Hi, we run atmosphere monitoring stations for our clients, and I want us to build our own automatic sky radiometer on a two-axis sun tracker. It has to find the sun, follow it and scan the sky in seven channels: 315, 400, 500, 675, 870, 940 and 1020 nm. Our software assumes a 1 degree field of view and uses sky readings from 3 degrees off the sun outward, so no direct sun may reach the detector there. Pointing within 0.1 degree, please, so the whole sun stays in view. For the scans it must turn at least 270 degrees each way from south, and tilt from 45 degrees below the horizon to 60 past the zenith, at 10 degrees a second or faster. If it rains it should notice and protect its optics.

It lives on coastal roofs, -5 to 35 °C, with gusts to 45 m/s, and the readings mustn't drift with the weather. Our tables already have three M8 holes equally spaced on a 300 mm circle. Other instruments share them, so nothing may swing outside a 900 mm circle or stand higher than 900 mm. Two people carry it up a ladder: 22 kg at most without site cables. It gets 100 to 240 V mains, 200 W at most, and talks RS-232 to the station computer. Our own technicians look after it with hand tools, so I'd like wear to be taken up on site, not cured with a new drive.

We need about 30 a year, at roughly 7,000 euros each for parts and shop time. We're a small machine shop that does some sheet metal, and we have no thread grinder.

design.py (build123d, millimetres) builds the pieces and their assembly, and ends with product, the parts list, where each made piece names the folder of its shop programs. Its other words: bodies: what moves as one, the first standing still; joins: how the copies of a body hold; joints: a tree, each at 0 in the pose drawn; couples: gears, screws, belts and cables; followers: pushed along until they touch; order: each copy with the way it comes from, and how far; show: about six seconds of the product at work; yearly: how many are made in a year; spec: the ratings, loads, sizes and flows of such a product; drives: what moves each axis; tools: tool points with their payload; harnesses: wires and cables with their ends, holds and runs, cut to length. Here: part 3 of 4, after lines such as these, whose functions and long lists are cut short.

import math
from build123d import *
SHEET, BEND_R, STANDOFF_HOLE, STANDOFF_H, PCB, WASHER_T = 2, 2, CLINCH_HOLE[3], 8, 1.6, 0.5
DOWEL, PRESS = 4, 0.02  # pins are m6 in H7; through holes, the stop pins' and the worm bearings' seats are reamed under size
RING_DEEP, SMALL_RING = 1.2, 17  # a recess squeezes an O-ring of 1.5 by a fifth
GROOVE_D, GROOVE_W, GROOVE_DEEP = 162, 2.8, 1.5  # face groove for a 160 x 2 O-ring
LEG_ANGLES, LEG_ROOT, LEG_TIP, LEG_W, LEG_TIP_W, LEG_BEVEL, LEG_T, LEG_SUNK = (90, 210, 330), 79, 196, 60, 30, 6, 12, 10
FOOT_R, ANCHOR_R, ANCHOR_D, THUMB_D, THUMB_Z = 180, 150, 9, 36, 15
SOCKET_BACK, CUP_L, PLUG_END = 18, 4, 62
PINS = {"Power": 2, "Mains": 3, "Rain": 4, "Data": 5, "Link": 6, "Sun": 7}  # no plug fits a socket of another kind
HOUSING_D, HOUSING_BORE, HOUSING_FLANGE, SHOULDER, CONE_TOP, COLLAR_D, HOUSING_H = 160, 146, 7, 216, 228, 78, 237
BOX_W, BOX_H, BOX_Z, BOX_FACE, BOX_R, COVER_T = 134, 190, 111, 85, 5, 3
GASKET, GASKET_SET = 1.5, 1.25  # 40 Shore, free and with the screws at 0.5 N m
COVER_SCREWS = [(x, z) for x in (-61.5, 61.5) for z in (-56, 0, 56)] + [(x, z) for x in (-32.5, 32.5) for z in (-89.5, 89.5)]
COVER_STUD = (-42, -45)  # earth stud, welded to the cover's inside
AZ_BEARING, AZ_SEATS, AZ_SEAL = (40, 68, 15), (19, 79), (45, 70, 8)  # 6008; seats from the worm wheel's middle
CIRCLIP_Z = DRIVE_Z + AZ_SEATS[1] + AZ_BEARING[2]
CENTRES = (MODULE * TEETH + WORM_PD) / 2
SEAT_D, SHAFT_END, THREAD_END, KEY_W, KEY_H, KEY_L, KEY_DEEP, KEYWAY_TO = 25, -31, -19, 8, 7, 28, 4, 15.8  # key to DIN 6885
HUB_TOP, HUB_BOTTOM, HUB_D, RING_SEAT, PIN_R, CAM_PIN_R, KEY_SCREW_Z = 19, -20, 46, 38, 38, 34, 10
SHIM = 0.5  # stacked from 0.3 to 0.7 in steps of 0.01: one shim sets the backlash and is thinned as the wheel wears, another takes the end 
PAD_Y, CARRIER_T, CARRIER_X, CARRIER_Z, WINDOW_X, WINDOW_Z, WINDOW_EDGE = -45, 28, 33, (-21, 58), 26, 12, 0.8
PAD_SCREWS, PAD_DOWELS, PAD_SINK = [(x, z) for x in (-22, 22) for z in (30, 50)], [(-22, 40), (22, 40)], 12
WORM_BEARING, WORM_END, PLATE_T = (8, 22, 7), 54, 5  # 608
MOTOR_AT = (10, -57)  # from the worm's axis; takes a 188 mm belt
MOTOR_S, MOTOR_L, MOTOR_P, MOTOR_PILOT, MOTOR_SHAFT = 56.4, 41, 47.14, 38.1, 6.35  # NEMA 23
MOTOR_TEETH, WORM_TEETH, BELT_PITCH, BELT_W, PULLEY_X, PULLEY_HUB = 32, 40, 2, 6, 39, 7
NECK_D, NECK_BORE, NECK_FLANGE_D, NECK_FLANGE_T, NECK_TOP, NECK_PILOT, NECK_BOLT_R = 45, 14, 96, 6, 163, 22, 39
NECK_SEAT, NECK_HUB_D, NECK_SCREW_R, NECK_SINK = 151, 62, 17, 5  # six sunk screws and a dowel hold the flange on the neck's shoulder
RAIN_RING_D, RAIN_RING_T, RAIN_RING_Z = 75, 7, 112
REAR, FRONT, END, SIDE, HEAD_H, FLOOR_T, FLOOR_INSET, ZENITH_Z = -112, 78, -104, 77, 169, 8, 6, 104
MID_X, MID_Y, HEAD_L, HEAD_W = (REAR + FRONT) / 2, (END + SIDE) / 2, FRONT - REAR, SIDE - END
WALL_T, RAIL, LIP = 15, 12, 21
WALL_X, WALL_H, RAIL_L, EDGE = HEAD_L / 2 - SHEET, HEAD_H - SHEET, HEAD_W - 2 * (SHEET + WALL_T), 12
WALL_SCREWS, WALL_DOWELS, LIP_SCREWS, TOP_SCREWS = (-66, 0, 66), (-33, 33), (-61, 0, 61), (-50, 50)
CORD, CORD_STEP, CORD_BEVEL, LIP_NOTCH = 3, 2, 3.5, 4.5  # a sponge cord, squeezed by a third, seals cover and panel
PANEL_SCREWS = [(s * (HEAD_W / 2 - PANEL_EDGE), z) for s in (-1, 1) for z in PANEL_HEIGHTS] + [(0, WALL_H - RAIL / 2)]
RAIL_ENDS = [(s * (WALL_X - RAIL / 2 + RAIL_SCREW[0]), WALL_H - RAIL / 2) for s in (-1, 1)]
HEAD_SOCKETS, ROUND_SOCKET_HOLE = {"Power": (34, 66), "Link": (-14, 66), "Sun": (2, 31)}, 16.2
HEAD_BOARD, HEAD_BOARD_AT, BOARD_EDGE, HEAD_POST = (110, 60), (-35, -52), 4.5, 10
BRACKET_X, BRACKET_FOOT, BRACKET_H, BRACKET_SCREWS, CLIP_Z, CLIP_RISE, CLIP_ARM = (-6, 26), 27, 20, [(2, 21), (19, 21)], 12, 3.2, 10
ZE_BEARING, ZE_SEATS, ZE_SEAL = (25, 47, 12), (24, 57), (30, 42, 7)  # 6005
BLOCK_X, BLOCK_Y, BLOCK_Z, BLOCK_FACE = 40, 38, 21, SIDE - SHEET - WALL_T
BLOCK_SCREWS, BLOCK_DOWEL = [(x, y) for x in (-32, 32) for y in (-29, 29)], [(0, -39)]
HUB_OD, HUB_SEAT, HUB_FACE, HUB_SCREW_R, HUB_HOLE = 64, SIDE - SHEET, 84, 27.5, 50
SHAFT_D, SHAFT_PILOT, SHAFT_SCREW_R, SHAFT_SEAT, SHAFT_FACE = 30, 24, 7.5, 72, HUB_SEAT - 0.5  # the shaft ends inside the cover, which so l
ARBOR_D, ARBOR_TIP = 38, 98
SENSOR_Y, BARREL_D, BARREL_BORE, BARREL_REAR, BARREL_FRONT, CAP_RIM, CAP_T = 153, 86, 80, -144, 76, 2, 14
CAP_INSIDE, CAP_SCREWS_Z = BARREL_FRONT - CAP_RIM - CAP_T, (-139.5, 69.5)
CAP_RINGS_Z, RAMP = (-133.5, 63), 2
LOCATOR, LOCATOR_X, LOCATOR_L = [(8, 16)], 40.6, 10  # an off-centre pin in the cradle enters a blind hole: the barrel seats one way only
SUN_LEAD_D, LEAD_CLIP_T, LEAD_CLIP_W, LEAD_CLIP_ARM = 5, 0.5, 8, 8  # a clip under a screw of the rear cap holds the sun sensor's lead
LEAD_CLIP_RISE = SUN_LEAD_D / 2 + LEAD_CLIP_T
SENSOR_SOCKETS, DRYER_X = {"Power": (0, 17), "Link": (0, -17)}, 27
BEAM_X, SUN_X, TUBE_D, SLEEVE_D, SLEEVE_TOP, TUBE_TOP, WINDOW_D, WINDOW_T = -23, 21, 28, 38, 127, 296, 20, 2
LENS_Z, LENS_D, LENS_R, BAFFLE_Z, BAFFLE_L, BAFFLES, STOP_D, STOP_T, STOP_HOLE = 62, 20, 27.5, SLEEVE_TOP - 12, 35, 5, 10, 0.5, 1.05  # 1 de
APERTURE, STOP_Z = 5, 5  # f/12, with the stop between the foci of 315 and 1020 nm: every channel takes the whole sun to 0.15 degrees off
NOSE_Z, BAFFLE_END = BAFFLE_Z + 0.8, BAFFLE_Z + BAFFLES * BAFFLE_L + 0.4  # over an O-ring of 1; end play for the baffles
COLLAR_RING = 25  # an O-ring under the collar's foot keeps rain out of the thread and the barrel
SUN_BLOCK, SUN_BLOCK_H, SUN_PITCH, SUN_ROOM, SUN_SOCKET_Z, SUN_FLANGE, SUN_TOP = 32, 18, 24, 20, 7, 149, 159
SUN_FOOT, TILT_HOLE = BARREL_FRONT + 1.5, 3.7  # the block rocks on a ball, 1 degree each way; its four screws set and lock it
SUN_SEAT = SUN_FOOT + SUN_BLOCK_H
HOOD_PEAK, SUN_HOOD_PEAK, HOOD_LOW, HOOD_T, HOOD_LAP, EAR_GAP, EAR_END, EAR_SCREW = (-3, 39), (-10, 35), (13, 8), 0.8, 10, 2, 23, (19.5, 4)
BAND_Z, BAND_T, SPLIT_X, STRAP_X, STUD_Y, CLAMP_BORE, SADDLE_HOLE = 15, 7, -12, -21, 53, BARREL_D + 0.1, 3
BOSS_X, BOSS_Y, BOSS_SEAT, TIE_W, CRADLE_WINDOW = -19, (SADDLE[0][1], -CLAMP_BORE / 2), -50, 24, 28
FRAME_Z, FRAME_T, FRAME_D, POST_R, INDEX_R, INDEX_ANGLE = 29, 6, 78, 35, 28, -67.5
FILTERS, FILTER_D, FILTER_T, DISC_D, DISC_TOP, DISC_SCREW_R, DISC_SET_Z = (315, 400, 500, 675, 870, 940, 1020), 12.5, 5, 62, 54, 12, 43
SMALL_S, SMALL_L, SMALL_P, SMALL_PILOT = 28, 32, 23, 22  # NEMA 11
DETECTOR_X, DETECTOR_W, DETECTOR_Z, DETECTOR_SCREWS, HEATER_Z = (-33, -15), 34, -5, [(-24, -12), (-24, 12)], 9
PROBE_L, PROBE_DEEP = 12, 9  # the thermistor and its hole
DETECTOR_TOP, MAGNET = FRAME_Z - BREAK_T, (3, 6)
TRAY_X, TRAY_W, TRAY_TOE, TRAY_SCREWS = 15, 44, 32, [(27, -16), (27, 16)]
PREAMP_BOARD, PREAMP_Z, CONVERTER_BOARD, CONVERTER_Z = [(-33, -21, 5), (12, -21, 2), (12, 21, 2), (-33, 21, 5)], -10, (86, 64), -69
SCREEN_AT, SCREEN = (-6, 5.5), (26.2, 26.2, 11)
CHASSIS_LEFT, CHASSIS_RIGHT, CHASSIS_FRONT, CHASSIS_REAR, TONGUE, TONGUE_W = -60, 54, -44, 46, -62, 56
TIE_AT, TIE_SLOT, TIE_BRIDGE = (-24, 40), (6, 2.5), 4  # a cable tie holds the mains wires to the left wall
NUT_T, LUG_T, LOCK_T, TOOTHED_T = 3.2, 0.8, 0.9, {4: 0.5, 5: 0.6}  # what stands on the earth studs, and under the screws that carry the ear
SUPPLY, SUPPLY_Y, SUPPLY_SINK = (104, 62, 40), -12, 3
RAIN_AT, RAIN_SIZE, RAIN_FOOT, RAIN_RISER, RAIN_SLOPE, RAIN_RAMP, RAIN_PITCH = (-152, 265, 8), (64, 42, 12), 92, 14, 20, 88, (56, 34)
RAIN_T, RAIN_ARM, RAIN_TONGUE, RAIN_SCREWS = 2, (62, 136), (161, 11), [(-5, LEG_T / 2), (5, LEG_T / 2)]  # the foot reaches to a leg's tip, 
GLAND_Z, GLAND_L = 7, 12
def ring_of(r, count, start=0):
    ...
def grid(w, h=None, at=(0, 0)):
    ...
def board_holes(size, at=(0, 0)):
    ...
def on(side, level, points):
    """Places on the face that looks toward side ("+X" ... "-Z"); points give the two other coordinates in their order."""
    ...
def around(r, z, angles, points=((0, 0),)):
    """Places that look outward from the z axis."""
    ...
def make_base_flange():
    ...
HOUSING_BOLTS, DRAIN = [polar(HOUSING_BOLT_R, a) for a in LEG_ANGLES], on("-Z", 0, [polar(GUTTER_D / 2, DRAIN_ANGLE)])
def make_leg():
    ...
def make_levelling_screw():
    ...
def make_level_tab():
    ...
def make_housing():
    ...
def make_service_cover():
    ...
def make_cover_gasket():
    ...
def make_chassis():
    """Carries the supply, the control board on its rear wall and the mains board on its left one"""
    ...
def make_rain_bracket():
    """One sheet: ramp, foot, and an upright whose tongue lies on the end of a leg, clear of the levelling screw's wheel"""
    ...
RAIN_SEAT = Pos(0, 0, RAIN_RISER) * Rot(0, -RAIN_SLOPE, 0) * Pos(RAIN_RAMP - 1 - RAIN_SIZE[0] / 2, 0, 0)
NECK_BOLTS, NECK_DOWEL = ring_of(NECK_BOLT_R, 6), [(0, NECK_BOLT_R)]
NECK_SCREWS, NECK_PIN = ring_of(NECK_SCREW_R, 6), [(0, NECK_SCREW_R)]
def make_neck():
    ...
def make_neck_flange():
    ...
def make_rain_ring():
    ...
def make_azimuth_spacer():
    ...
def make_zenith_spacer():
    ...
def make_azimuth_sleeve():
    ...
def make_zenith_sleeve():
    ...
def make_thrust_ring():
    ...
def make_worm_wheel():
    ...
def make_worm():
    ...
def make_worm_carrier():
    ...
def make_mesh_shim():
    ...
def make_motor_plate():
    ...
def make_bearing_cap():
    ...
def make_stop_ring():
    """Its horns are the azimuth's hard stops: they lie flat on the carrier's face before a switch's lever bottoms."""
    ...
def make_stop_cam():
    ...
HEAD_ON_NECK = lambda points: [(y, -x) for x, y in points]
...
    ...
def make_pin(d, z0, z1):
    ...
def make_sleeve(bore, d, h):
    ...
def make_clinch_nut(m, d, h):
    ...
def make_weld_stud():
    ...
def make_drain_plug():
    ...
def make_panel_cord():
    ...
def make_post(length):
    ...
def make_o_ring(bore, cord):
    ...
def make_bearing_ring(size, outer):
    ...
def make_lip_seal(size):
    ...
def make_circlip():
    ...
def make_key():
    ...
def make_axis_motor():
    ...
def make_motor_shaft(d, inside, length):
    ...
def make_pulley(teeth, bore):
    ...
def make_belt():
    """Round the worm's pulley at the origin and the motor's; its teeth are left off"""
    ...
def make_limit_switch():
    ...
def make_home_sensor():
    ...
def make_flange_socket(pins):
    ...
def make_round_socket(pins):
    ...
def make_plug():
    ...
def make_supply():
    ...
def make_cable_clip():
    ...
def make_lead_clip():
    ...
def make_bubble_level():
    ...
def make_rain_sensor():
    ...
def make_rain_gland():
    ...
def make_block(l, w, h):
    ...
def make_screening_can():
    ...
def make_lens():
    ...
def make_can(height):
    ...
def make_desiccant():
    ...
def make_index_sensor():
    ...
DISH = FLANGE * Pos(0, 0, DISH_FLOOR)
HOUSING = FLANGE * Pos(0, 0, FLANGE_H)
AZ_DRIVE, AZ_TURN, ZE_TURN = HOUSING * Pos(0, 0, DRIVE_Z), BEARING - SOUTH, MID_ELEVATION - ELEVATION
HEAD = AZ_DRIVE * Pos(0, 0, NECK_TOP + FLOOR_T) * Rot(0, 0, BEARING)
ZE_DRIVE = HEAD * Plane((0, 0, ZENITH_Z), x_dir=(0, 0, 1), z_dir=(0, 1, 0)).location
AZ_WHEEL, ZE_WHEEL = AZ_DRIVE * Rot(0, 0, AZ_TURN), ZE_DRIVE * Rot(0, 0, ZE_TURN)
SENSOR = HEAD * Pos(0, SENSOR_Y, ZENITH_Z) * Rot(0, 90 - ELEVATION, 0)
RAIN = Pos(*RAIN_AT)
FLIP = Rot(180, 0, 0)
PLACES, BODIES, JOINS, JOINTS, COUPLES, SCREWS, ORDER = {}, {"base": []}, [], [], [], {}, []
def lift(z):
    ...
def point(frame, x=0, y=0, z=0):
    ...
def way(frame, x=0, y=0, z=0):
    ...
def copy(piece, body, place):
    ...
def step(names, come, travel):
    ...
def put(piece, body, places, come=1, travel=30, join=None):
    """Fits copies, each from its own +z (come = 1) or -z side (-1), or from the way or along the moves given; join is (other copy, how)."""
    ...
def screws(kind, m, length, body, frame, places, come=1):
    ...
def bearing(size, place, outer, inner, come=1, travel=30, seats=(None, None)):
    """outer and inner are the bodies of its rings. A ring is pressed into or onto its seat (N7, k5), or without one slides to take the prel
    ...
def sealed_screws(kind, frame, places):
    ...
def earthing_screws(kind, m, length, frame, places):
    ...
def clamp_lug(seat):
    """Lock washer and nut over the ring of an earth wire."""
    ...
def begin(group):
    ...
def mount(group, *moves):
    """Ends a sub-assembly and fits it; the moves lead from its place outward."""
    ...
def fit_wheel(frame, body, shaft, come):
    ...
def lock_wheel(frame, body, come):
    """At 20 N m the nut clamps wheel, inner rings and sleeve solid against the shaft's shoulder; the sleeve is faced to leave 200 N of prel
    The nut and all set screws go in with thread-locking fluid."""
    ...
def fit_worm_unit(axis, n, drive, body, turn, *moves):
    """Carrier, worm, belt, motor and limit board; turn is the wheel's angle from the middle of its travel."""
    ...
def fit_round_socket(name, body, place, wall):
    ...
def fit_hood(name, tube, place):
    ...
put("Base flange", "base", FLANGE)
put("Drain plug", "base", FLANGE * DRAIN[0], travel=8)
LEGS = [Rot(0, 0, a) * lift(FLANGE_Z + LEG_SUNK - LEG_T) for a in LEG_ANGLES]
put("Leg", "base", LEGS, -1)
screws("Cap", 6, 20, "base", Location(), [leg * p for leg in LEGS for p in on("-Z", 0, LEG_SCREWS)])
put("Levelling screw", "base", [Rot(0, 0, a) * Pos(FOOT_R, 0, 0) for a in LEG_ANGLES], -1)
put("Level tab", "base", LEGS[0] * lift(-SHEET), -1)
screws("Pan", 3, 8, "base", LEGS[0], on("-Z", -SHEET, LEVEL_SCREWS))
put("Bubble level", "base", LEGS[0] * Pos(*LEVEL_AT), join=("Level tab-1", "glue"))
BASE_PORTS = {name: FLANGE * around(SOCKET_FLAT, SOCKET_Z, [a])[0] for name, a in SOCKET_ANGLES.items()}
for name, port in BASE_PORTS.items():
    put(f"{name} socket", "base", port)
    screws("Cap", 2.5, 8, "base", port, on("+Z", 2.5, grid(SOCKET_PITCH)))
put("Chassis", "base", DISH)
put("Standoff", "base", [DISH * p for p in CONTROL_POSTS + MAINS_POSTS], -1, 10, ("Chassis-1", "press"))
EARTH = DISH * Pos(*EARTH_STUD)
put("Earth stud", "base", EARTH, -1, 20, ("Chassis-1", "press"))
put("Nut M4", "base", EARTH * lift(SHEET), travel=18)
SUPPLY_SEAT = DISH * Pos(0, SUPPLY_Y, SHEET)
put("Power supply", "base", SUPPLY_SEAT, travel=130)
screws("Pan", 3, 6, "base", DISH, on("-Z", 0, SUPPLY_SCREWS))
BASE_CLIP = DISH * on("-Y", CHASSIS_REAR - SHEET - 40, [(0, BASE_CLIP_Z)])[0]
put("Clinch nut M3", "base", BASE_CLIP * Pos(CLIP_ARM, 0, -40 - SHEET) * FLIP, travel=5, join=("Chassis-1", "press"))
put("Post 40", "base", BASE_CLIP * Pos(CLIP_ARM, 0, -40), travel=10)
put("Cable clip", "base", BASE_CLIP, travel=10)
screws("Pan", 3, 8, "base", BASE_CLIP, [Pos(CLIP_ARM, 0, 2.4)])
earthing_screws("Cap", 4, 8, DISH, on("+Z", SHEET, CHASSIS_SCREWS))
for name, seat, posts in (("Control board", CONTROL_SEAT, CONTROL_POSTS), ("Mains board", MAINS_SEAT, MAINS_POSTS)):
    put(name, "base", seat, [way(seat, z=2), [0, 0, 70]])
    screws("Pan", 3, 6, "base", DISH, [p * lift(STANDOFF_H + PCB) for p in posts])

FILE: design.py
EARTH_LUGS = [EARTH * lift(SHEET + NUT_T + k * (LUG_T + LOCK_T + NUT_T)) for k in (0, 1)]  # the mains earth has its own nut, under the cover's lead
for lug in EARTH_LUGS:
    clamp_lug(lug)
put("Flange O-ring", "base", HOUSING * lift(-GROOVE_DEEP / 2), travel=120)

# 2. Housing with the azimuth axis
begin("column")
put("Housing", "base", HOUSING)
put("Dowel 4x12", "base", [AZ_DRIVE * p for p in on("-Y", PAD_Y + 7, PAD_DOWELS)], travel=60, join=("Housing-1", "press"))
bearing(6008, AZ_DRIVE * lift(AZ_SEATS[0]), "base", "head", travel=100)
put("Azimuth spacer", "base", AZ_DRIVE * lift(AZ_SEATS[0] + AZ_BEARING[2]), travel=90)
put("Azimuth sleeve", "head", AZ_DRIVE * lift(AZ_SEATS[0] + AZ_BEARING[2]), travel=90)
bearing(6008, AZ_DRIVE * lift(AZ_SEATS[1]), "base", "head", travel=40, seats=(None, "Neck-1"))
put("Circlip", "base", HOUSING * lift(CIRCLIP_Z), join=("Housing-1", "snap"))
put("Neck seal", "base", HOUSING * lift(HOUSING_H - AZ_SEAL[2]), join=("Housing-1", "press"))
put("Rain ring", "head", AZ_WHEEL * lift(RAIN_RING_Z) * Rot(0, 0, 90))
put("Neck", "head", AZ_WHEEL, travel=160)  # pressed in against a tube under the lower inner ring, so that the balls carry nothing
screws("Set", 4, 12, "head", AZ_WHEEL, around(NECK_D / 2 + 12, RAIN_RING_Z + RAIN_RING_T / 2, [90]))
FROM_BELOW = [[0, 0, -160]]
fit_wheel(AZ_WHEEL, "head", "Neck-1", FROM_BELOW)
put("Stop ring", "stop ring", AZ_DRIVE * lift(HUB_BOTTOM + 0.1), -1, 130)
lock_wheel(AZ_WHEEL, "head", FROM_BELOW)
fit_worm_unit("azimuth", 1, AZ_DRIVE, "base", AZ_TURN, (0, -90, 0))
mount("column", [0, 0, 130])
earthing_screws("Button", 5, 16, HOUSING, on("+Z", HOUSING_FLANGE, HOUSING_BOLTS))

# 3. Head frame
begin("neck flange")
put("Neck flange", "head", AZ_WHEEL)
put("Dowel 4x12", "head", AZ_WHEEL * Pos(*NECK_DOWEL[0], NECK_TOP - NECK_FLANGE_T), join=("Neck flange-1", "press"))
put("Dowel 4x12", "head", AZ_WHEEL * Pos(*NECK_PIN[0], NECK_SEAT - 6), -1, join=("Neck flange-1", "press"))
mount("neck flange", [0, 0, 40])
screws("Cap", 4, 16, "head", AZ_WHEEL, on("+Z", NECK_TOP - NECK_SINK, NECK_SCREWS))
begin("head frame")
put("Head floor", "head", HEAD)
put("Dowel 4x12", "head", [HEAD * p for p in on("+Z", -7, FLOOR_DOWELS)], join=("Head floor-1", "press"))
WALLS = [HEAD * Plane((MID_X, MID_Y + s * RAIL_L / 2, 0), x_dir=(-s, 0, 0), z_dir=(0, s, 0)).location for s in (1, -1)]
put("Hub wall", "head", WALLS[0], [0, 0, 1])
put("End frame", "head", WALLS[1], [0, 0, 1])
screws("Button", 4, 16, "head", HEAD, on("-Z", -FLOOR_T, FLOOR_WALL_SCREWS))
BRACKET = HEAD * lift(HEAD_POST)
HEAD_CLIP = BRACKET * on("-Y", CLIP_RISE, [(0, CLIP_Z)])[0]
put("Post 10", "head", [HEAD * p for p in on("+Z", 0, BRACKET_SCREWS)], travel=10)
begin("wire bracket")
put("Wire bracket", "head", BRACKET)
put("Clinch nut M3", "head", HEAD_CLIP * Pos(CLIP_ARM, 0, -SHEET) * FLIP, travel=5, join=("Wire bracket-1", "press"))
mount("wire bracket", [0, 0, 30])
screws("Pan", 3, 8, "head", BRACKET, on("+Z", SHEET, BRACKET_SCREWS))
put("Cable clip", "head", HEAD_CLIP, travel=10)
screws("Pan", 3, 6, "head", HEAD_CLIP, [Pos(CLIP_ARM, 0, 2.4)])
mount("head frame", [0, 0, 30])
screws("Cap", 5, 20, "head", HEAD, on("+Z", 0, HEAD_ON_NECK(NECK_BOLTS)))
for x, y in NECK_BOLTS:
    put("Nut M5", "head", AZ_WHEEL * Pos(x, y, NECK_TOP - NECK_FLANGE_T) * FLIP, [[0, 0, -10], way(AZ_WHEEL, 3 * x, 3 * y)])
HEAD_SEAT = HEAD * Pos(*HEAD_BOARD_AT, HEAD_POST)
put("Post 10", "head", [HEAD * p for p in on("+Z", 0, board_holes(HEAD_BOARD, HEAD_BOARD_AT))], travel=10)
put("Head board", "head", HEAD_SEAT, travel=170)
screws("Pan", 3, 6, "head", HEAD_SEAT, on("+Z", PCB, board_holes(HEAD_BOARD)))

# 4. Zenith axis, built on the bench and meshed in the open frame; cover and hub come last, and come off without disturbing it
begin("zenith axis")
put("Zenith block", "head", ZE_DRIVE)
put("Dowel 4x12", "head", [ZE_DRIVE * p for p in on("-Y", PAD_Y + 7, PAD_DOWELS) + on("+Z", BLOCK_FACE - 7, BLOCK_DOWEL)], join=("Zenith block-1", "press"))
put("Stop pin", "head", [ZE_DRIVE * p for p in on("-Z", BLOCK_Z + 10, HARD_PINS)], join=("Zenith block-1", "press"))
begin("spindle")
put("Zenith shaft", "sensor", ZE_WHEEL)
bearing(6005, ZE_DRIVE * lift(ZE_SEATS[1]), "head", "sensor", -1, 110, (None, "Zenith shaft-1"))
put("Zenith sleeve", "sensor", ZE_DRIVE * lift(ZE_SEATS[0] + ZE_BEARING[2]), -1, 100)
put("Zenith spacer", "head", ZE_DRIVE * lift(ZE_SEATS[0] + ZE_BEARING[2]), -1, 100)
bearing(6005, ZE_DRIVE * lift(ZE_SEATS[0]), "head", "sensor", -1, 80, (None, "Zenith shaft-1"))
mount("spindle", way(HEAD, y=120))
FROM_INSIDE = [way(HEAD, y=-60)]
put("Thrust ring", "sensor", ZE_WHEEL * lift(HUB_TOP), FROM_INSIDE)
fit_wheel(ZE_WHEEL, "sensor", "Zenith shaft-1", FROM_INSIDE)
put("Stop cam", "sensor", ZE_WHEEL * lift(HUB_BOTTOM), FROM_INSIDE)
lock_wheel(ZE_WHEEL, "sensor", FROM_INSIDE)
mount("zenith axis", way(HEAD, y=-20), [0, 0, 120])
screws("Cap", 5, 16, "head", ZE_DRIVE, on("+Z", HUB_SEAT - 7, BLOCK_SCREWS))
fit_worm_unit("zenith", 2, ZE_DRIVE, "head", ZE_TURN, (0, -110, 0))
put("Rail", "head", [HEAD * Pos(MID_X, MID_Y) * Rot(0, 0, a) * Pos(WALL_X - RAIL / 2, 0, WALL_H - RAIL / 2) for a in (180, 0)])
screws("Cap", 4, 16, "head", Location(), [wall * p for wall in WALLS for p in on("+Z", WALL_T - 7, RAIL_ENDS)])
put("Head cover", "head", HEAD, travel=180)
sealed_screws("Button", HEAD, on("+Z", HEAD_H, COVER_TOP_SCREWS))
begin("hub")
put("Zenith hub", "head", ZE_DRIVE)
put("Hub gasket", "head", ZE_DRIVE * lift(SIDE + (GASKET_SET - GASKET) / 2), -1, 15)
put("Shaft seal", "head", ZE_DRIVE * lift(HUB_FACE - ZE_SEAL[2]), join=("Zenith hub-1", "press"))
mount("hub", way(HEAD, y=20))
screws("Button", 3, 16, "head", ZE_DRIVE, on("+Z", HUB_FACE, HUB_SCREWS))

# 5. Panels of the head; it breathes and drains at its lower corners
HEAD_PORTS = {name: HEAD * on("-X", REAR, [at])[0] for name, at in HEAD_SOCKETS.items()}
for name, seat in (("Rear panel", HEAD * Pos(REAR, MID_Y)), ("Front panel", HEAD * Pos(FRONT, MID_Y) * Rot(0, 0, 180))):
    put("Panel cord", "head", seat * Pos(SHEET + CORD_STEP / 2, 0), way(seat, x=-1), 10)
    begin(name.lower())
    put("Clinch nut M4", "head", [seat * Pos(EDGE, y, SHEET) for y in LIP_SCREWS], travel=5, join=(put(name, "head", seat), "press"))
    for port in HEAD_PORTS if name == "Rear panel" else ():
        fit_round_socket(port, "head", HEAD_PORTS[port], SHEET)
    mount(name.lower(), way(seat, x=-40))
    sealed_screws("Pan", seat, on("-X", 0, PANEL_SCREWS))
    screws("Button", 4, 12, "head", seat, on("-Z", -FLOOR_T, [(EDGE, y) for y in LIP_SCREWS]), [[0, 0, -14], way(seat, x=-60)])

# 6. Cradle
begin("arbor")
put("Arbor", "sensor", ZE_WHEEL)
put("Dowel 4x12", "sensor", [ZE_WHEEL * p for p in on("-Z", SHAFT_SEAT + 7, SHAFT_DOWEL) + on("+Z", ARBOR_TIP - 8.5, SHAFT_DOWEL)], join=("Arbor-1", "press"))
mount("arbor", way(HEAD, y=25))
begin("cradle")
put("Cradle", "sensor", SENSOR)
put("Dowel 4x10", "sensor", SENSOR * LOCATOR_SEAT[0] * lift(-LOCATOR_L), travel=12, join=("Cradle-1", "press"))
mount("cradle", way(HEAD, y=20))
screws("Cap", 5, 40, "sensor", SENSOR, on("+Y", BOSS_SEAT, BOSS_SCREWS))
put("Clamp stud", "sensor", [SENSOR * p * lift(17) for p in STUDS])
BANDS = [SENSOR * lift(BAND_Z), SENSOR * lift(-BAND_Z - BAND_T)]

# 7. Sensor, built in a clean room. On the sun, with the beam's signal centred, the sun block's screws are set from outside until the quadrants balance.
BEAM, SUN = SENSOR * Pos(BEAM_X, 0), SENSOR * Pos(SUN_X, 0)
SENSOR_PORTS = {name: SENSOR * on("-Z", BARREL_REAR, [at])[0] for name, at in SENSOR_SOCKETS.items()}
SUN_PORT = SUN * on("+X", SUN_BLOCK / 2, [(0, SUN_FOOT + SUN_SOCKET_Z)])[0]
PREAMP_SEAT = SENSOR * lift(PREAMP_Z) * FLIP
CONVERTER_SEAT = SENSOR * Plane((TRAY_X + SHEET - STANDOFF_H, 0, CONVERTER_Z), x_dir=(0, 0, 1), z_dir=(-1, 0, 0)).location
begin("sensor")
put("Optical frame", "sensor", SENSOR * lift(FRAME_Z))
put("Index sensor", "sensor", SENSOR * Pos(*INDEX_AT[0], FRAME_Z), -1, join=("Optical frame-1", "glue"))
step([copy("Wheel motor", "sensor", SENSOR * lift(FRAME_Z)), copy("Wheel motor shaft", "filter wheel", SENSOR * lift(FRAME_Z) * Rot(0, 0, 90))], way(SENSOR, z=-1), 30)
screws("Cap", 2.5, 10, "sensor", SENSOR, on("+Z", FRAME_Z + FRAME_T, grid(SMALL_P)))
begin("detector")
put("Detector block", "sensor", SENSOR)
put("Stop disc", "sensor", BEAM * lift(STOP_Z - STOP_T), join=("Detector block-1", "glue"))
put("Heater", "sensor", BEAM * on("+Y", DETECTOR_W / 2, [(-1, HEATER_Z)])[0], join=("Detector block-1", "glue"))
put("Thermistor", "sensor", BEAM * on("-Y", PROBE_DEEP - DETECTOR_W / 2, [(0, HEATER_Z)])[0], join=("Detector block-1", "glue"))
put("Post 5", "sensor", [SENSOR * p for p in on("-Z", DETECTOR_Z, DETECTOR_SCREWS)])
begin("preamplifier")
put("Preamp board", "sensor", PREAMP_SEAT)
put("Photodiode", "sensor", BEAM * lift(PREAMP_Z), join=("Preamp board-1", "solder"))
put("Screening can", "sensor", PREAMP_SEAT * Pos(*SCREEN_AT, PCB), travel=12, join=("Preamp board-1", "solder"))
mount("preamplifier", way(SENSOR, z=-20))
screws("Pan", 3, 5, "sensor", PREAMP_SEAT, on("+Z", PCB, DETECTOR_SCREWS))
put("Thermal break", "sensor", SENSOR, travel=10)
mount("detector", way(SENSOR, z=-50))
screws("Cap", 3, 20, "sensor", SENSOR, on("+Z", FRAME_Z + FRAME_T, DETECTOR_SCREWS))
put("Filter wheel", "filter wheel", SENSOR)
screws("Set", 3, 5, "filter wheel", SENSOR, around(2 + 5, DISC_SET_Z, [90]))

put("Filter", "filter wheel", [SENSOR * p for p in on("+Z", DISC_TOP - FILTER_T, FILTER_PLACES)])
put("Index magnet", "filter wheel", SENSOR * Pos(*INDEX_AT[0], DISC_TOP - MAGNET[1]), travel=10, join=("Filter wheel-1", "glue"))
put("Filter retainer", "filter wheel", SENSOR * lift(DISC_TOP))
screws("Pan", 2.5, 6, "filter wheel", SENSOR, on("+Z", DISC_TOP + 1, DISC_SCREWS))
begin("front cap")
put("Front cap", "sensor", SENSOR)
put("Front O-ring", "sensor", SENSOR * lift(CAP_RINGS_Z[1]), -1, 10)
put("Post 25", "sensor", [SENSOR * p * Rot(0, 0, 30) for p in on("-Z", CAP_INSIDE, POSTS)])
put("Lens", "sensor", BEAM * lift(LENS_Z))
put("Small O-ring", "sensor", BEAM * lift(LENS_Z + 2.9))
put("Collar O-ring", "sensor", BEAM * lift(BARREL_FRONT - RING_DEEP / 2))
put("Collar", "sensor", BEAM)
mount("front cap", way(SENSOR, z=40))
screws("Cap", 3, 12, "sensor", SENSOR, on("-Z", FRAME_Z, POSTS))
begin("tray")
put("Tray", "sensor", SENSOR)
put("Standoff", "sensor", [SENSOR * p for p in CONVERTER_POSTS], -1, 10, ("Tray-1", "press"))
put("Rear cap", "sensor", SENSOR, -1)
screws("Pan", 3, 8, "sensor", SENSOR, on("+Z", TRAY_REAR + SHEET, TRAY_SCREWS))
put("Rear O-ring", "sensor", SENSOR * lift(CAP_RINGS_Z[0]), -1, 15)
for name, port in SENSOR_PORTS.items():
    fit_round_socket(name, "sensor", port, CAP_T)
put("Converter board", "sensor", CONVERTER_SEAT)
screws("Pan", 3, 6, "sensor", CONVERTER_SEAT, on("+Z", PCB, board_holes(CONVERTER_BOARD)))
mount("tray", way(SENSOR, z=-50))
screws("Pan", 3, 8, "sensor", SENSOR, on("-Z", FRAME_Z - SHEET, TRAY_SCREWS))
put("Barrel", "sensor", SENSOR, -1, 240)
screws("Button", 3, 8, "sensor", SENSOR, cap_screws(BARREL_D, 1))
CLIP_SCREW, *REAR_SCREWS = cap_screws(BARREL_D, 0)
screws("Button", 3, 10, "sensor", SENSOR, REAR_SCREWS)
DRYER_SEAT = SENSOR * Pos(DRYER_X, 0, BARREL_REAR)
put("Small O-ring", "sensor", DRYER_SEAT * lift(RING_DEEP / 2), -1)
begin("dryer")
put("Desiccant holder", "sensor", DRYER_SEAT)
put("Desiccant", "sensor", DRYER_SEAT * lift(CAP_T))
mount("dryer", way(SENSOR, z=-60))
begin("sun sensor")
put("Sun block", "sensor", SUN * lift(SUN_FOOT))
put("Small O-ring", "sensor", SUN * lift(SUN_SEAT - RING_DEEP / 2))
put("Sun tube", "sensor", SUN)
put("Quadrant detector", "sensor", SUN * lift(SUN_SEAT - 6.5), -1, join=("Sun tube-1", "glue"))  # its tab points to the socket
put("Stop disc", "sensor", SUN * lift(SUN_TOP - 4), join=("Sun tube-1", "glue"))
put("Window", "sensor", SUN * lift(SUN_TOP - WINDOW_T), join=("Sun tube-1", "glue"))
put("Small socket", "sensor", SUN_PORT)
put("Sun block O-ring", "sensor", SUN * lift(SUN_FOOT + RING_DEEP / 2), -1)
put("Sun pivot", "sensor", SUN, -1)
mount("sun sensor", way(SENSOR, z=20))
for x, y in SUN_SCREWS:
    screws("Button", 3, 25, "sensor", SENSOR, on("+Z", SUN_SEAT, [(x, y)]), [way(SENSOR, z=27), way(SENSOR, y=4 * y)])
put("Collimator O-ring", "sensor", BEAM * lift((BAFFLE_Z + NOSE_Z) / 2))
begin("collimator")
put("Collimator", "sensor", BEAM)
put("Window", "sensor", BEAM * lift(TUBE_TOP - WINDOW_T), join=("Collimator-1", "glue"))
for k in reversed(range(BAFFLES)):
    put("Baffle", "sensor", BEAM * lift(BAFFLE_Z + k * BAFFLE_L), -1, 190)
mount("collimator", way(SENSOR, z=20))
screws("Set", 3, 6, "sensor", BEAM, COLLAR_PORTS)
fit_hood("Hood", "Collimator-1", BEAM * lift(TUBE_TOP - HOOD_LAP))
fit_hood("Sun hood", "Sun tube-1", SUN * lift(SUN_TOP - HOOD_LAP))
mount("sensor", way(SENSOR, x=-90))
put("Strap", "sensor", BANDS, way(SENSOR, x=-1), 40, ("Barrel-1", "clamp"))
put("Wing nut", "sensor", [band * p * Rot(0, 0, 60) for band in BANDS for p in on("-X", STRAP_X, STUD_HOLES)], travel=15)

# 8. Service cover, rain sensor and plugs
COVER = HOUSING * on("-Y", -BOX_FACE, [(0, BOX_Z)])[0]
put("Cover gasket", "base", COVER * lift((GASKET_SET - GASKET) / 2))
COVER_EARTH = COVER * Pos(*COVER_STUD, GASKET_SET) * FLIP
COVER_LUG = COVER_EARTH * lift(1 + NUT_T)
begin("service cover")
put("Service cover", "base", COVER * lift(GASKET_SET))
put("Cover stud", "base", COVER_EARTH, travel=5, join=("Service cover-1", "weld"))
put("Nut M4", "base", COVER_LUG * lift(-NUT_T), travel=18)
clamp_lug(COVER_LUG)
mount("service cover", way(COVER, z=30))
screws("Pan", 4, 12, "base", COVER, on("+Z", GASKET_SET + COVER_T, COVER_SCREWS))
put("Rain bracket", "base", RAIN, [0, 1, 0])
screws("Cap", 4, 8, "base", LEGS[0], on("+X", LEG_TIP + RAIN_T, RAIN_SCREWS))
RAIN_GLAND = RAIN * RAIN_SEAT * on("-X", -RAIN_SIZE[0] / 2, [(0, GLAND_Z)])[0]
step([copy("Rain sensor", "base", RAIN * RAIN_SEAT), copy("Rain grid", "base", RAIN * RAIN_SEAT * lift(RAIN_SIZE[2] - 1)), copy("Rain gland", "base", RAIN_GLAND)], way(RAIN_SEAT, z=1), 20)
screws("Pan", 3, 20, "base", RAIN * RAIN_SEAT, on("+Z", RAIN_SIZE[2], grid(*RAIN_PITCH)))
put("Nut M3", "base", [RAIN * RAIN_SEAT * p for p in on("-Z", -RAIN_T, grid(*RAIN_PITCH))], travel=8)
for body, ports in (("sensor", SENSOR_PORTS), ("head", HEAD_PORTS), ("base", BASE_PORTS)):
    for name, port in reversed(ports.items()):
        put(f"{name} plug", body, port)
put("Small plug", "sensor", SUN_PORT)
LEAD_CLIP = SENSOR * CLIP_SCREW * Pos(-LEAD_CLIP_ARM, 0)
put("Lead clip", "sensor", LEAD_CLIP, travel=10)
screws("Button", 3, 10, "sensor", SENSOR, [CLIP_SCREW * lift(2 * LEAD_CLIP_T)])

# 9. On the table: the tracker is lowered over the studs and levelled, the lower nuts are run up until they touch, then the upper ones are tightened
for angle, leg in zip(LEG_ANGLES, LEGS):
    begin(f"stud {angle}")
    put("Table stud", "base", Rot(0, 0, angle) * Pos(ANCHOR_R, 0, 0))  # its 12 mm in the table are left off
    put("Table nut", "base", leg * on("-Z", 0, [(ANCHOR_R, 0)])[0], -1, 40)
    mount(f"stud {angle}", [0, 0, -60])
    put("Table nut", "base", leg * Pos(ANCHOR_R, 0, LEG_T))


# ======================================================================== wiring
# Mains, 100-240 V 2 A: mains socket, fuse and varistor on the mains board, power supply; protective earth on a stud of the chassis.
#   Base flange and housing are bonded to it by toothed washers on seats left bare of paint, the service cover by a lead of its own.
#   The mains wires are sleeved and tied, their solder cups are under heat-shrink, and the fuse holder is closed. The leads that pass them are sleeved too.
#   Only 24 V leaves the base, and its 0 V is earthed at a screw of the control board. 200 W is the rating plate's most; it draws about 40 W.
# 24 V, 1.4 A, fused at 2 A: power supply, control board, four loose wires through the neck, head board, outside loop, converter board.
# 5 V, 1 A: a converter on each of these three boards; it also feeds the limit boards and the preamplifier.
# Azimuth motor (1 A), its home sensor and limit switches, rain sensor and RS-232: control board. An open limit switch stops the driver, and SIDE tells which.
# Zenith motor (1 A), its home sensor and limit switches, and the sun sensor, by its own cable in the loop: head board.
# Filter wheel motor (0.5 A), index sensor, heater (0.4 A), thermistor and preamplifier: converter board. RS-485 links the three.
# There is no brake, fan or stop button.
HARNESSES, WORLD = [], Location()
X, Y, Z, BACK_X, BACK_Y, BACK_Z = (1, 0, 0), (0, 1, 0), (0, 0, 1), (-1, 0, 0), (0, -1, 0), (0, 0, -1)
PHASES = {"M1B": "green", "M1A": "black", "M2A": "red", "M2B": "blue"}
LIMITS = {"+5V": "orange", "GND": "black", "HOME": "white", "LIMIT": "yellow", "SIDE": "grey"}
POWER, LINK = {"+24V": "red", "GND": "black"}, {"LINK_A": "white", "LINK_B": "blue", "GND": "black"}
QUADRANTS = {"QUAD1": "brown", "QUAD2": "white", "QUAD3": "blue", "QUAD4": "grey", "GND": "black"}
SERIAL = {"TXD": "brown", "RXD": "white", "RTS": "blue", "CTS": "grey", "GND": "black"}
RAIN_NETS, MAINS = {"+24V_RAIN": "red", "GND": "black", "RAIN": "white"}, {"L": "brown", "N": "blue", "PE": "green-yellow"}


def header(board, ref, **more):
    return {"board": board, "ref": ref, **more}


def end(on_copy, by, frame, at, out, **more):
    return {"on": on_copy, "by": by, "at": point(frame, *at), "out": way(frame, *out), **more}


def cups(socket, port, **more):
    z, places = -SOCKET_BACK - CUP_L, ring_of(3.5, PINS[socket.split()[0]])
    return end(socket, "solder", port, (0, 0, z), BACK_Z, pins={str(k): point(port, x, y, z) for k, (x, y) in enumerate(places, 1)}, **more)


def plugged(socket, plug, port):
    return end(socket, f"M17 {PINS[socket.split()[0]]}", port, (0, 0, PLUG_END), Z, drawn=plug, keyed="by its number of pins")


def via(frame, *points):
    return [point(frame, *p) for p in points]


def singles(nets, size, amps=0.02):
    return [[net, f"a.{k}", f"b.{k}", f"{size} {colour}", amps] for k, (net, colour) in enumerate(nets.items(), 1)]


def cable(kind, d, nets, amps, a="a", b="b"):
    return {"kind": kind, "d": d, "from": a, "to": b, "cores": [[net, str(k), str(k), colour, amps] for k, (net, colour) in enumerate(nets.items(), 1)]}


def sleeved(run):
    return {"via": run, "cover": "sleeve"}


def lead(name, after, a, b, length, points, cover=list, **conductors):
    HARNESSES.append({"name": name, **({"after": after} if after else {}), "ends": {"a": a, "b": b}, "runs": [cover(["a", length, *points, "b"])], **conductors})


# In the base, fitted through the service opening
HARNESSES.append({
    "name": "Mains inlet", "after": "Mains board-1",
    "ends": {"a": cups("Mains socket-1", BASE_PORTS["Mains"], after="Mains socket-1"), "b": header("Mains board-1", "J1"), "pe": end("Earth stud-1", "ring M4", EARTH_LUGS[0], (0, 0, 0), BACK_X, row=Z)},
    "holds": {"tie": {"tie": "Chassis-1", "at": point(DISH, CHASSIS_LEFT + SHEET + 3, *TIE_AT), "along": Z}},
    "runs": [sleeved(["a", 75, *via(WORLD, (-27, -54, 50), (-46, -42, 55)), "tie", 31, "b"]), ["a", 23, "pe"]],
    "wires": [["L", "a.1", "b.1", "0.75 mm2 brown", 2], ["N", "a.2", "b.2", "0.75 mm2 blue", 2], ["PE", "a.3", "pe.1", "0.75 mm2 green-yellow"]]})
lead("Supply input", "Mains board-1", header("Mains board-1", "J2"), end("Power supply-1", "JST VH 3", SUPPLY_SEAT, (7 - SUPPLY[0] / 2, 0, 22), Z, row=Y), 44,
     via(WORLD, (-45, -4, 80)), sleeved, wires=[["N", "a.1", "b.1", "0.75 mm2 blue", 2], ["L_FUSED", "a.2", "b.3", "0.75 mm2 brown", 2]])
lead("Supply output", "Mains board-1", end("Power supply-1", "JST VH 2", SUPPLY_SEAT, (SUPPLY[0] / 2 - 7, 0, 22), Z, row=Y), header("Control board-1", "J1"), 75,
     via(WORLD, (43, -8, 92)), wires=singles({"+24V_IN": "red", "GND": "black"}, "AWG18", 2))
lead("Serial lead", "Mains board-1", cups("Data socket-1", BASE_PORTS["Data"], after="Data socket-1"), header("Control board-1", "J5", keyed="by its blue housing and header"), 135,
     via(WORLD, (22, -56, 58), (21, -44, 81), (20, -15, 87)), sleeved, wires=singles(SERIAL, "AWG26"))
lead("Rain input", "Mains board-1", cups("Rain socket-1", BASE_PORTS["Rain"], after="Rain socket-1"), header("Control board-1", "J6"), 120,
     via(WORLD, (61, 2, 58), (58, 8, 110)), wires=singles(RAIN_NETS, "AWG24", 0.1))
MOTOR_LEAD = (CARRIER_X - MOTOR_L + 5, MOTOR_AT[0] - CENTRES, MOTOR_AT[1] - MOTOR_S / 2)
lead("Azimuth motor", "@column", end("Axis motor-1", "lead", AZ_DRIVE, MOTOR_LEAD, BACK_Z), header("Control board-1", "J3"), 120,
     via(WORLD, (-6, -36, 82), (-12, -12, 104), (-22, 12, 118)), sleeved, wires=singles(PHASES, "AWG24", 1))
lead("Azimuth limits", "@column", header("Limit board-1", "J1"), header("Control board-1", "J4", keyed="by its white housing and header"), 90,
     via(WORLD, (-23, -30, 136), (-26, 5, 142)), sleeved, wires=singles(LIMITS, "AWG26"))
lead("Cover earth", "Cover gasket-1", end("Earth stud-1", "ring M4", EARTH_LUGS[1], (0, 0, 0), (-0.6, -0.8, 0), row=Z, after="Nut M4-2"),
     end("Cover stud-1", "ring M4", COVER_LUG, (0, 0, 0), X, row=Y), 150, via(WORLD, (-10, -66, 70), (-26, -56, 98)), wires=[["PE", "a.1", "b.1", "0.75 mm2 flex green-yellow"]])

# Through the neck: 287 mm of free length on the axis take the twist
HARNESSES.append({
    "name": "Neck", "after": "Head board-1",
    "ends": {"a": header("Control board-1", "J2"), "b": header("Head board-1", "J1", fitted_in_place=True)},
    "holds": {name: {"by": clip, "at": point(place, z=CLIP_RISE), "along": Z} for name, clip, place in (("low", "Cable clip-1", BASE_CLIP), ("high", "Cable clip-2", HEAD_CLIP))},
    "runs": [["a", 42, *via(WORLD, (-10, 15, 90)), "low", 287, *via(AZ_DRIVE, (0, 0, SHAFT_END), (0, 0, NECK_TOP)), "high", 60, *via(HEAD, (0, -14, 42)), "b"]],
    "wires": singles({**POWER, "LINK_A": "white", "LINK_B": "blue"}, "AWG22 flex", 1.5)})

# In the head
lead("Zenith motor", "@zenith drive", end("Axis motor-2", "lead", ZE_DRIVE, MOTOR_LEAD, BACK_Z), header("Head board-1", "J3"), 100,
     via(HEAD, (-52, -96, 88), (-62, -82, 50)), wires=singles(PHASES, "AWG24", 1))
lead("Zenith limits", "@zenith drive", header("Limit board-2", "J1"), header("Head board-1", "J4"), 90,
     via(HEAD, (-44, -46, 66), (-30, -36, 38)), wires=singles(LIMITS, "AWG26"))
lead("Head power", "@rear panel", header("Head board-1", "J2"), cups("Power socket-1", HEAD_PORTS["Power"]), 115,
     via(HEAD, (-48, -10, 44), (-72, 28, 50)), wires=singles(POWER, "AWG22", 1))
lead("Head link", "@rear panel", header("Head board-1", "J5"), cups("Link socket-1", HEAD_PORTS["Link"]), 70, via(HEAD, (-76, -22, 48)), wires=singles(LINK, "AWG26"))
lead("Head sun", "@rear panel", header("Head board-1", "J6"), cups("Sun socket-1", HEAD_PORTS["Sun"]), 70, via(HEAD, (-60, -12, 34)), wires=singles(QUADRANTS, "AWG26"))

# In the sensor
lead("Sensor power", "@tray", cups("Power socket-2", SENSOR_PORTS["Power"]), header("Converter board-1", "J1"), 55, via(SENSOR, (-16, 21, -100)), wires=singles(POWER, "AWG22", 1))
lead("Sensor link", "@tray", cups("Link socket-2", SENSOR_PORTS["Link"]), header("Converter board-1", "J2"), 50, via(SENSOR, (-14, -21, -100)), wires=singles(LINK, "AWG26"))
lead("Wheel motor", "@tray", end("Wheel motor-1", "lead", SENSOR, (0, SMALL_S / 2, FRAME_Z - SMALL_L + 4), Y), header("Converter board-1", "J3"), 75,
     via(SENSOR, (-4, 28, -10), (-16, 25, -34)), wires=singles(PHASES, "AWG26", 0.5))
lead("Index", "@tray", end("Index sensor-1", "lead", SENSOR, (*INDEX_AT[0], FRAME_Z - 2), BACK_Z), header("Converter board-1", "J6", fitted_in_place=True), 95,
     via(SENSOR, (-2, -28, -10), (-15, -25, -35)), wires=singles({"+5V": "orange", "GND": "black", "INDEX": "white"}, "AWG26"))
lead("Preamplifier", "@tray", header("Preamp board-1", "J1"), header("Converter board-1", "J4"), 45, via(SENSOR, (-22, 0, -36)),
     wires=singles({"+5V": "orange", "GND": "black", "SIGNAL": "white", "REF": "blue", "RANGE0": "brown", "RANGE1": "yellow", "RANGE2": "grey"}, "AWG28"))
HARNESSES.append({
    "name": "Heating", "after": "@tray",
    "ends": {"a": header("Converter board-1", "J5"), "heater": end("Heater-1", "lead", BEAM, (-1, DETECTOR_W / 2 + 2, HEATER_Z - 8), Y),
             "probe": end("Thermistor-1", "lead", BEAM, (0, PROBE_DEEP - DETECTOR_W / 2 - PROBE_L, HEATER_Z), BACK_Y)},
    "holds": {"fork": {"at": point(SENSOR, -24, 12, -52), "along": way(SENSOR, *Z)}},
    "runs": [["a", 32, "fork", 65, *via(SENSOR, (-24, 26, -12)), "heater"], ["fork", 95, *via(SENSOR, (-22, -16, -42), (-22, -26, -10)), "probe"]],
    "wires": [["+24V", "a.1", "heater.1", "AWG26 PTFE red", 0.4], ["HEATER", "a.2", "heater.2", "AWG26 PTFE white", 0.4],
              ["TEMP", "a.3", "probe.1", "AWG28 PTFE yellow"], ["GND", "a.4", "probe.2", "AWG28 PTFE black"]]})
lead("Sun detector", "Small socket-1", end("Quadrant detector-1", "lead", SUN, (0, 0, SUN_SEAT - 6.5), BACK_Z), end("Small socket-1", "solder", SUN_PORT, (0, 0, -6), BACK_Z), 14, [],
     wires=singles(QUADRANTS, "AWG30 PTFE"))

# Outside: three cables hang from the head to the sensor in one narrow sleeved loop, above the base's plugs. The sun sensor's lead is clipped to the barrel.
# The loop has 25 of spare length and comes to the sensor from the side, so as not to kink at 160 degrees
HARNESSES.append({
    "name": "Sensor loop",
    "ends": {"power": plugged("Power socket-1", "Power plug-2", HEAD_PORTS["Power"]), "link": plugged("Link socket-1", "Link plug-2", HEAD_PORTS["Link"]),
             "sun": plugged("Sun socket-1", "Sun plug-1", HEAD_PORTS["Sun"]), "power in": plugged("Power socket-2", "Power plug-1", SENSOR_PORTS["Power"]),
             "link in": plugged("Link socket-2", "Link plug-1", SENSOR_PORTS["Link"]), "sun out": end("Small socket-1", "M8 5", SUN_PORT, (0, 0, 24), Z, drawn="Small plug-1")},
    "holds": {"top": {"at": point(HEAD, -208, 22, -8), "along": way(HEAD, 0.3, 0.2, -1)}, "tail": {"at": point(SENSOR, -8, -32, -246), "along": way(SENSOR, 0.3, 0.8, 0.5)},
              "clip": {"by": "Lead clip-1", "at": point(LEAD_CLIP, z=LEAD_CLIP_RISE), "along": way(SENSOR, *Z)}},
    "runs": [["power", 99, "top"], ["link", 106, "top"], ["sun", 62, "top"],
             {"via": ["top", 530, *via(HEAD, (-194, -24, -82), (-189, -99, -143), (-164, -97, -217), (-151, -36, -234), (-146, 27, -210), (-132, 74, -159)), "tail"], "cover": "braid"},
             ["tail", 71, "power in"], ["tail", 47, "link in"], ["tail", 138, *via(SENSOR, (24, 8, -190)), "clip", 275, *via(SENSOR, (58, 20, -70), (96, 6, 15), (94, 0, 68)), "sun out"]],
    "cables": [cable("2x1 robot cable", 7, POWER, 1, "power", "power in"), cable("3x0.5 twisted robot cable", 7, LINK, 0.05, "link", "link in"),
               cable("5x0.14 screened robot cable", SUN_LEAD_D, QUADRANTS, 0.01, "sun", "sun out")]})
lead("Rain sensor", None, end("Rain gland-1", "lead", RAIN_GLAND, (0, 0, GLAND_L), Z), plugged("Rain socket-1", "Rain plug-1", BASE_PORTS["Rain"]), 705,
     via(WORLD, (-195, 275, 55), (-245, 265, 55), (-235, 215, 8), (-135, 175, 3), (0, 115, 3), (150, 62, 6), (188, 25, 30)), cables=[cable("3x0.25 light grey cable", 4, RAIN_NETS, 0.1)])
lead("Mains cable", None, plugged("Mains socket-1", "Mains plug-1", BASE_PORTS["Mains"]), {"by": "open", "at": [30, -360, 4.5], "out": [-0.6, 0.8, 0]}, 245,
     via(WORLD, (-50, -240, 22)), cables=[cable("3x2 rubber cable", 8.5, MAINS, 2)])
lead("Data cable", None, plugged("Data socket-1", "Data plug-1", BASE_PORTS["Data"]), {"by": "open", "at": [175, -320, 2.8], "out": [-0.6, 0.8, 0]}, 216,
     via(WORLD, (105, -228, 14)), cables=[cable("5x0.2 screened cable", 5, SERIAL, 0.02)])

if __name__ == "__main__":
    def copies(piece, shape):
        return [place * shape for place in PLACES[piece]]

    assembly = Compound(children=[
        PLACES["Base flange"][0] * make_base_flange(),  # Base flange-1
        *copies("Leg", make_leg()),  # Leg
        *copies("Levelling screw", make_levelling_screw()),  # Levelling screw
        PLACES["Level tab"][0] * make_level_tab(),  # Level tab-1
        PLACES["Chassis"][0] * make_chassis(),  # Chassis-1
        PLACES["Control board"][0] * make_control_board(),  # Control board-1
        PLACES["Mains board"][0] * make_mains_board(),  # Mains board-1
        PLACES["Housing"][0] * make_housing(),  # Housing-1
        PLACES["Azimuth spacer"][0] * make_azimuth_spacer(),  # Azimuth spacer-1
        PLACES["Azimuth sleeve"][0] * make_azimuth_sleeve(),  # Azimuth sleeve-1
        PLACES["Rain ring"][0] * make_rain_ring(),  # Rain ring-1
        PLACES["Neck"][0] * make_neck(),  # Neck-1
        PLACES["Neck flange"][0] * make_neck_flange(),  # Neck flange-1
        *copies("Worm wheel", make_worm_wheel()),  # Worm wheel
        PLACES["Stop ring"][0] * make_stop_ring(),  # Stop ring-1
        *copies("Mesh shim", make_mesh_shim()),  # Mesh shim
        *copies("Worm carrier", make_worm_carrier()),  # Worm carrier
        *copies("Worm", make_worm()),  # Worm
        *copies("Bearing cap", make_bearing_cap()),  # Bearing cap
        *copies("Motor plate", make_motor_plate()),  # Motor plate
        *copies("Limit board", make_limit_board()),  # Limit board
        PLACES["Head floor"][0] * make_head_floor(),  # Head floor-1
        PLACES["Hub wall"][0] * make_hub_wall(),  # Hub wall-1
        PLACES["End frame"][0] * make_end_frame(),  # End frame-1
        *copies("Rail", make_rail()),  # Rail
        PLACES["Wire bracket"][0] * make_wire_bracket(),  # Wire bracket-1
        PLACES["Head board"][0] * make_head_board(),  # Head board-1
        PLACES["Zenith block"][0] * make_zenith_block(),  # Zenith block-1
        PLACES["Zenith spacer"][0] * make_zenith_spacer(),  # Zenith spacer-1
        PLACES["Zenith sleeve"][0] * make_zenith_sleeve(),  # Zenith sleeve-1
        PLACES["Head cover"][0] * make_head_cover(),  # Head cover-1
        PLACES["Zenith hub"][0] * make_zenith_hub(),  # Zenith hub-1
        PLACES["Hub gasket"][0] * make_hub_gasket(),  # Hub gasket-1
        PLACES["Zenith shaft"][0] * make_zenith_shaft(),  # Zenith shaft-1
        PLACES["Arbor"][0] * make_arbor(),  # Arbor-1
        PLACES["Thrust ring"][0] * make_thrust_ring(),  # Thrust ring-1
        PLACES["Stop cam"][0] * make_stop_cam(),  # Stop cam-1
        PLACES["Rear panel"][0] * make_rear_panel(),  # Rear panel-1
        PLACES["Front panel"][0] * make_front_panel(),  # Front panel-1
        PLACES["Cradle"][0] * make_cradle(),  # Cradle-1
        PLACES["Optical frame"][0] * make_optical_frame(),  # Optical frame-1
        PLACES["Detector block"][0] * make_detector_block(),  # Detector block-1
        PLACES["Thermal break"][0] * make_thermal_break(),  # Thermal break-1
        *copies("Stop disc", make_stop_disc()),  # Stop disc
        PLACES["Preamp board"][0] * make_preamp_board(),  # Preamp board-1
        PLACES["Filter wheel"][0] * make_filter_wheel(),  # Filter wheel-1
        PLACES["Filter retainer"][0] * make_filter_retainer(),  # Filter retainer-1
        PLACES["Front cap"][0] * make_front_cap(),  # Front cap-1
        PLACES["Tray"][0] * make_tray(),  # Tray-1
        PLACES["Rear cap"][0] * make_rear_cap(),  # Rear cap-1
        PLACES["Converter board"][0] * make_converter_board(),  # Converter board-1
        PLACES["Barrel"][0] * make_barrel(),  # Barrel-1
        PLACES["Desiccant holder"][0] * make_desiccant_holder(),  # Desiccant holder-1
        PLACES["Sun block"][0] * make_sun_block(),  # Sun block-1

        PLACES["Sun pivot"][0] * make_sun_pivot(),  # Sun pivot-1
        PLACES["Sun tube"][0] * make_sun_tube(),  # Sun tube-1
        PLACES["Collar"][0] * make_collar(),  # Collar-1
        PLACES["Collimator"][0] * make_collimator(),  # Collimator-1
        *copies("Baffle", make_baffle()),  # Baffle
        PLACES["Hood"][0] * make_hood(),  # Hood-1
        PLACES["Sun hood"][0] * make_sun_hood(),  # Sun hood-1
        *copies("Strap", make_strap()),  # Strap
        PLACES["Cover gasket"][0] * make_cover_gasket(),  # Cover gasket-1
        PLACES["Service cover"][0] * make_service_cover(),  # Service cover-1
        PLACES["Rain bracket"][0] * make_rain_bracket(),  # Rain bracket-1
        *copies("Axis motor", make_axis_motor()),  # Axis motor
        *copies("Axis motor shaft", make_motor_shaft(MOTOR_SHAFT, MOTOR_L, 21)),  # Axis motor shaft
        *copies("Bearing 6005 inner", make_bearing_ring(ZE_BEARING, False)),  # Bearing 6005 inner
        *copies("Bearing 6005 outer", make_bearing_ring(ZE_BEARING, True)),  # Bearing 6005 outer
        *copies("Bearing 6008 inner", make_bearing_ring(AZ_BEARING, False)),  # Bearing 6008 inner
        *copies("Bearing 6008 outer", make_bearing_ring(AZ_BEARING, True)),  # Bearing 6008 outer
        *copies("Bearing 608 inner", make_bearing_ring(WORM_BEARING, False)),  # Bearing 608 inner
        *copies("Bearing 608 outer", make_bearing_ring(WORM_BEARING, True)),  # Bearing 608 outer
        *copies("Bearing shim", make_sleeve(16, 21.9, SHIM)),  # Bearing shim
        *copies("Belt", make_belt()),  # Belt
        PLACES["Bubble level"][0] * make_bubble_level(),  # Bubble level-1
        *copies("Button screw M3x10", make_screw("Button", 3, 10)),  # Button screw M3x10
        *copies("Button screw M3x16", make_screw("Button", 3, 16)),  # Button screw M3x16
        *copies("Button screw M3x25", make_screw("Button", 3, 25)),  # Button screw M3x25
        *copies("Button screw M3x8", make_screw("Button", 3, 8)),  # Button screw M3x8
        *copies("Button screw M4x12", make_screw("Button", 4, 12)),  # Button screw M4x12
        *copies("Button screw M4x16", make_screw("Button", 4, 16)),  # Button screw M4x16
        *copies("Button screw M5x16", make_screw("Button", 5, 16)),  # Button screw M5x16
        *copies("Cable clip", make_cable_clip()),  # Cable clip
        *copies("Cap screw M2.5x10", make_screw("Cap", 2.5, 10)),  # Cap screw M2.5x10
        *copies("Cap screw M2.5x8", make_screw("Cap", 2.5, 8)),  # Cap screw M2.5x8
        *copies("Cap screw M3x12", make_screw("Cap", 3, 12)),  # Cap screw M3x12
        *copies("Cap screw M3x20", make_screw("Cap", 3, 20)),  # Cap screw M3x20
        *copies("Cap screw M4x10", make_screw("Cap", 4, 10)),  # Cap screw M4x10
        *copies("Cap screw M4x16", make_screw("Cap", 4, 16)),  # Cap screw M4x16
        *copies("Cap screw M4x8", make_screw("Cap", 4, 8)),  # Cap screw M4x8
        *copies("Cap screw M5x16", make_screw("Cap", 5, 16)),  # Cap screw M5x16
        *copies("Cap screw M5x20", make_screw("Cap", 5, 20)),  # Cap screw M5x20
        *copies("Cap screw M5x25", make_screw("Cap", 5, 25)),  # Cap screw M5x25
        *copies("Cap screw M5x40", make_screw("Cap", 5, 40)),  # Cap screw M5x40
        *copies("Cap screw M6x20", make_screw("Cap", 6, 20)),  # Cap screw M6x20
        PLACES["Circlip"][0] * make_circlip(),  # Circlip-1
        *copies("Clamp stud", make_set_screw(4, 25)),  # Clamp stud
        *copies("Clinch nut M3", make_clinch_nut(3, 6.3, 1.5)),  # Clinch nut M3
        *copies("Clinch nut M4", make_clinch_nut(4, 7.9, 2)),  # Clinch nut M4
        PLACES["Collar O-ring"][0] * make_o_ring(COLLAR_RING, 1.5),  # Collar O-ring-1
        PLACES["Collimator O-ring"][0] * make_o_ring(22.5, 1),  # Collimator O-ring-1
        PLACES["Cover stud"][0] * make_weld_stud(),  # Cover stud-1
        PLACES["Data plug"][0] * make_plug(),  # Data plug-1
        PLACES["Data socket"][0] * make_flange_socket(PINS["Data"]),  # Data socket-1
        PLACES["Desiccant"][0] * make_desiccant(),  # Desiccant-1
        *copies("Dowel 4x12", make_pin(4, 0, 12)),  # Dowel 4x12
        PLACES["Dowel 4x10"][0] * make_pin(DOWEL, 0, LOCATOR_L),  # Dowel 4x10-1
        PLACES["Drain plug"][0] * make_drain_plug(),  # Drain plug-1
        PLACES["Earth stud"][0] * make_pin(4, 0, 18),  # Earth stud-1
        *copies("Filter", make_pin(FILTER_D, 0, FILTER_T)),  # Filter
        PLACES["Flange O-ring"][0] * make_o_ring(160, 2),  # Flange O-ring-1
        PLACES["Front O-ring"][0] * make_o_ring(76.5, 2),  # Front O-ring-1
        PLACES["Heater"][0] * make_block(16, 24, 2),  # Heater-1
        *copies("Home sensor", make_home_sensor()),  # Home sensor
        PLACES["Index magnet"][0] * make_pin(MAGNET[0], 0, MAGNET[1]),  # Index magnet-1
        PLACES["Index sensor"][0] * make_index_sensor(),  # Index sensor-1
        *copies("Key", make_key()),  # Key
        PLACES["Lead clip"][0] * make_lead_clip(),  # Lead clip-1
        PLACES["Lens"][0] * make_lens(),  # Lens-1
        *copies("Limit switch", make_limit_switch()),  # Limit switch
        *copies("Link plug", make_plug()),  # Link plug
        *copies("Link socket", make_round_socket(PINS["Link"])),  # Link socket
        *copies("Lock washer", make_sleeve(4.1, 7.6, LOCK_T)),  # Lock washer
        PLACES["Mains plug"][0] * make_plug(),  # Mains plug-1
        PLACES["Mains socket"][0] * make_flange_socket(PINS["Mains"]),  # Mains socket-1
        *copies("Motor pulley", make_pulley(MOTOR_TEETH, MOTOR_SHAFT)),  # Motor pulley
        PLACES["Neck seal"][0] * make_lip_seal(AZ_SEAL),  # Neck seal-1
        *copies("Nut M2.5", make_nut(2.5, 5, 2)),  # Nut M2.5
        *copies("Nut M3", make_nut(3, 5.5, 2.4)),  # Nut M3
        *copies("Nut M4", make_nut(4, 7, NUT_T)),  # Nut M4
        *copies("Nut M5", make_nut(5, 8, 4.7)),  # Nut M5
        *copies("Nut washer", make_sleeve(25.2, 44, 2)),  # Nut washer
        *copies("Pan screw M2.5x6", make_screw("Pan", 2.5, 6)),  # Pan screw M2.5x6
        *copies("Pan screw M3x20", make_screw("Pan", 3, 20)),  # Pan screw M3x20
        *copies("Pan screw M3x5", make_screw("Pan", 3, 5)),  # Pan screw M3x5
        *copies("Pan screw M3x6", make_screw("Pan", 3, 6)),  # Pan screw M3x6
        *copies("Pan screw M3x8", make_screw("Pan", 3, 8)),  # Pan screw M3x8
        *copies("Pan screw M4x12", make_screw("Pan", 4, 12)),  # Pan screw M4x12
        *copies("Panel cord", make_panel_cord()),  # Panel cord
        PLACES["Photodiode"][0] * make_can(10),  # Photodiode-1
        *copies("Post 10", make_post(10)),  # Post 10
        *copies("Post 25", make_post(25)),  # Post 25
        PLACES["Post 40"][0] * make_post(40),  # Post 40-1
        *copies("Post 5", make_post(5)),  # Post 5
        *copies("Power plug", make_plug()),  # Power plug
        *copies("Power socket", make_round_socket(PINS["Power"])),  # Power socket
        PLACES["Power supply"][0] * make_supply(),  # Power supply-1
        PLACES["Quadrant detector"][0] * make_can(4.5),  # Quadrant detector-1
        PLACES["Rain gland"][0] * make_rain_gland(),  # Rain gland-1
        PLACES["Rain grid"][0] * make_block(RAIN_SIZE[0] - 16, RAIN_SIZE[1] - 12, 0.8),  # Rain grid-1
        PLACES["Rain plug"][0] * make_plug(),  # Rain plug-1
        PLACES["Rain sensor"][0] * make_rain_sensor(),  # Rain sensor-1
        PLACES["Rain socket"][0] * make_flange_socket(PINS["Rain"]),  # Rain socket-1
        PLACES["Rear O-ring"][0] * make_o_ring(74.5, 2),  # Rear O-ring-1
        PLACES["Screening can"][0] * make_screening_can(),  # Screening can-1
        *copies("Sealing washer", make_sleeve(3.2, 7, WASHER_T)),  # Sealing washer
        PLACES["Set screw M3x5"][0] * make_set_screw(3, 5),  # Set screw M3x5-1
        *copies("Set screw M3x6", make_set_screw(3, 6)),  # Set screw M3x6
        PLACES["Set screw M4x12"][0] * make_set_screw(4, 12),  # Set screw M4x12-1
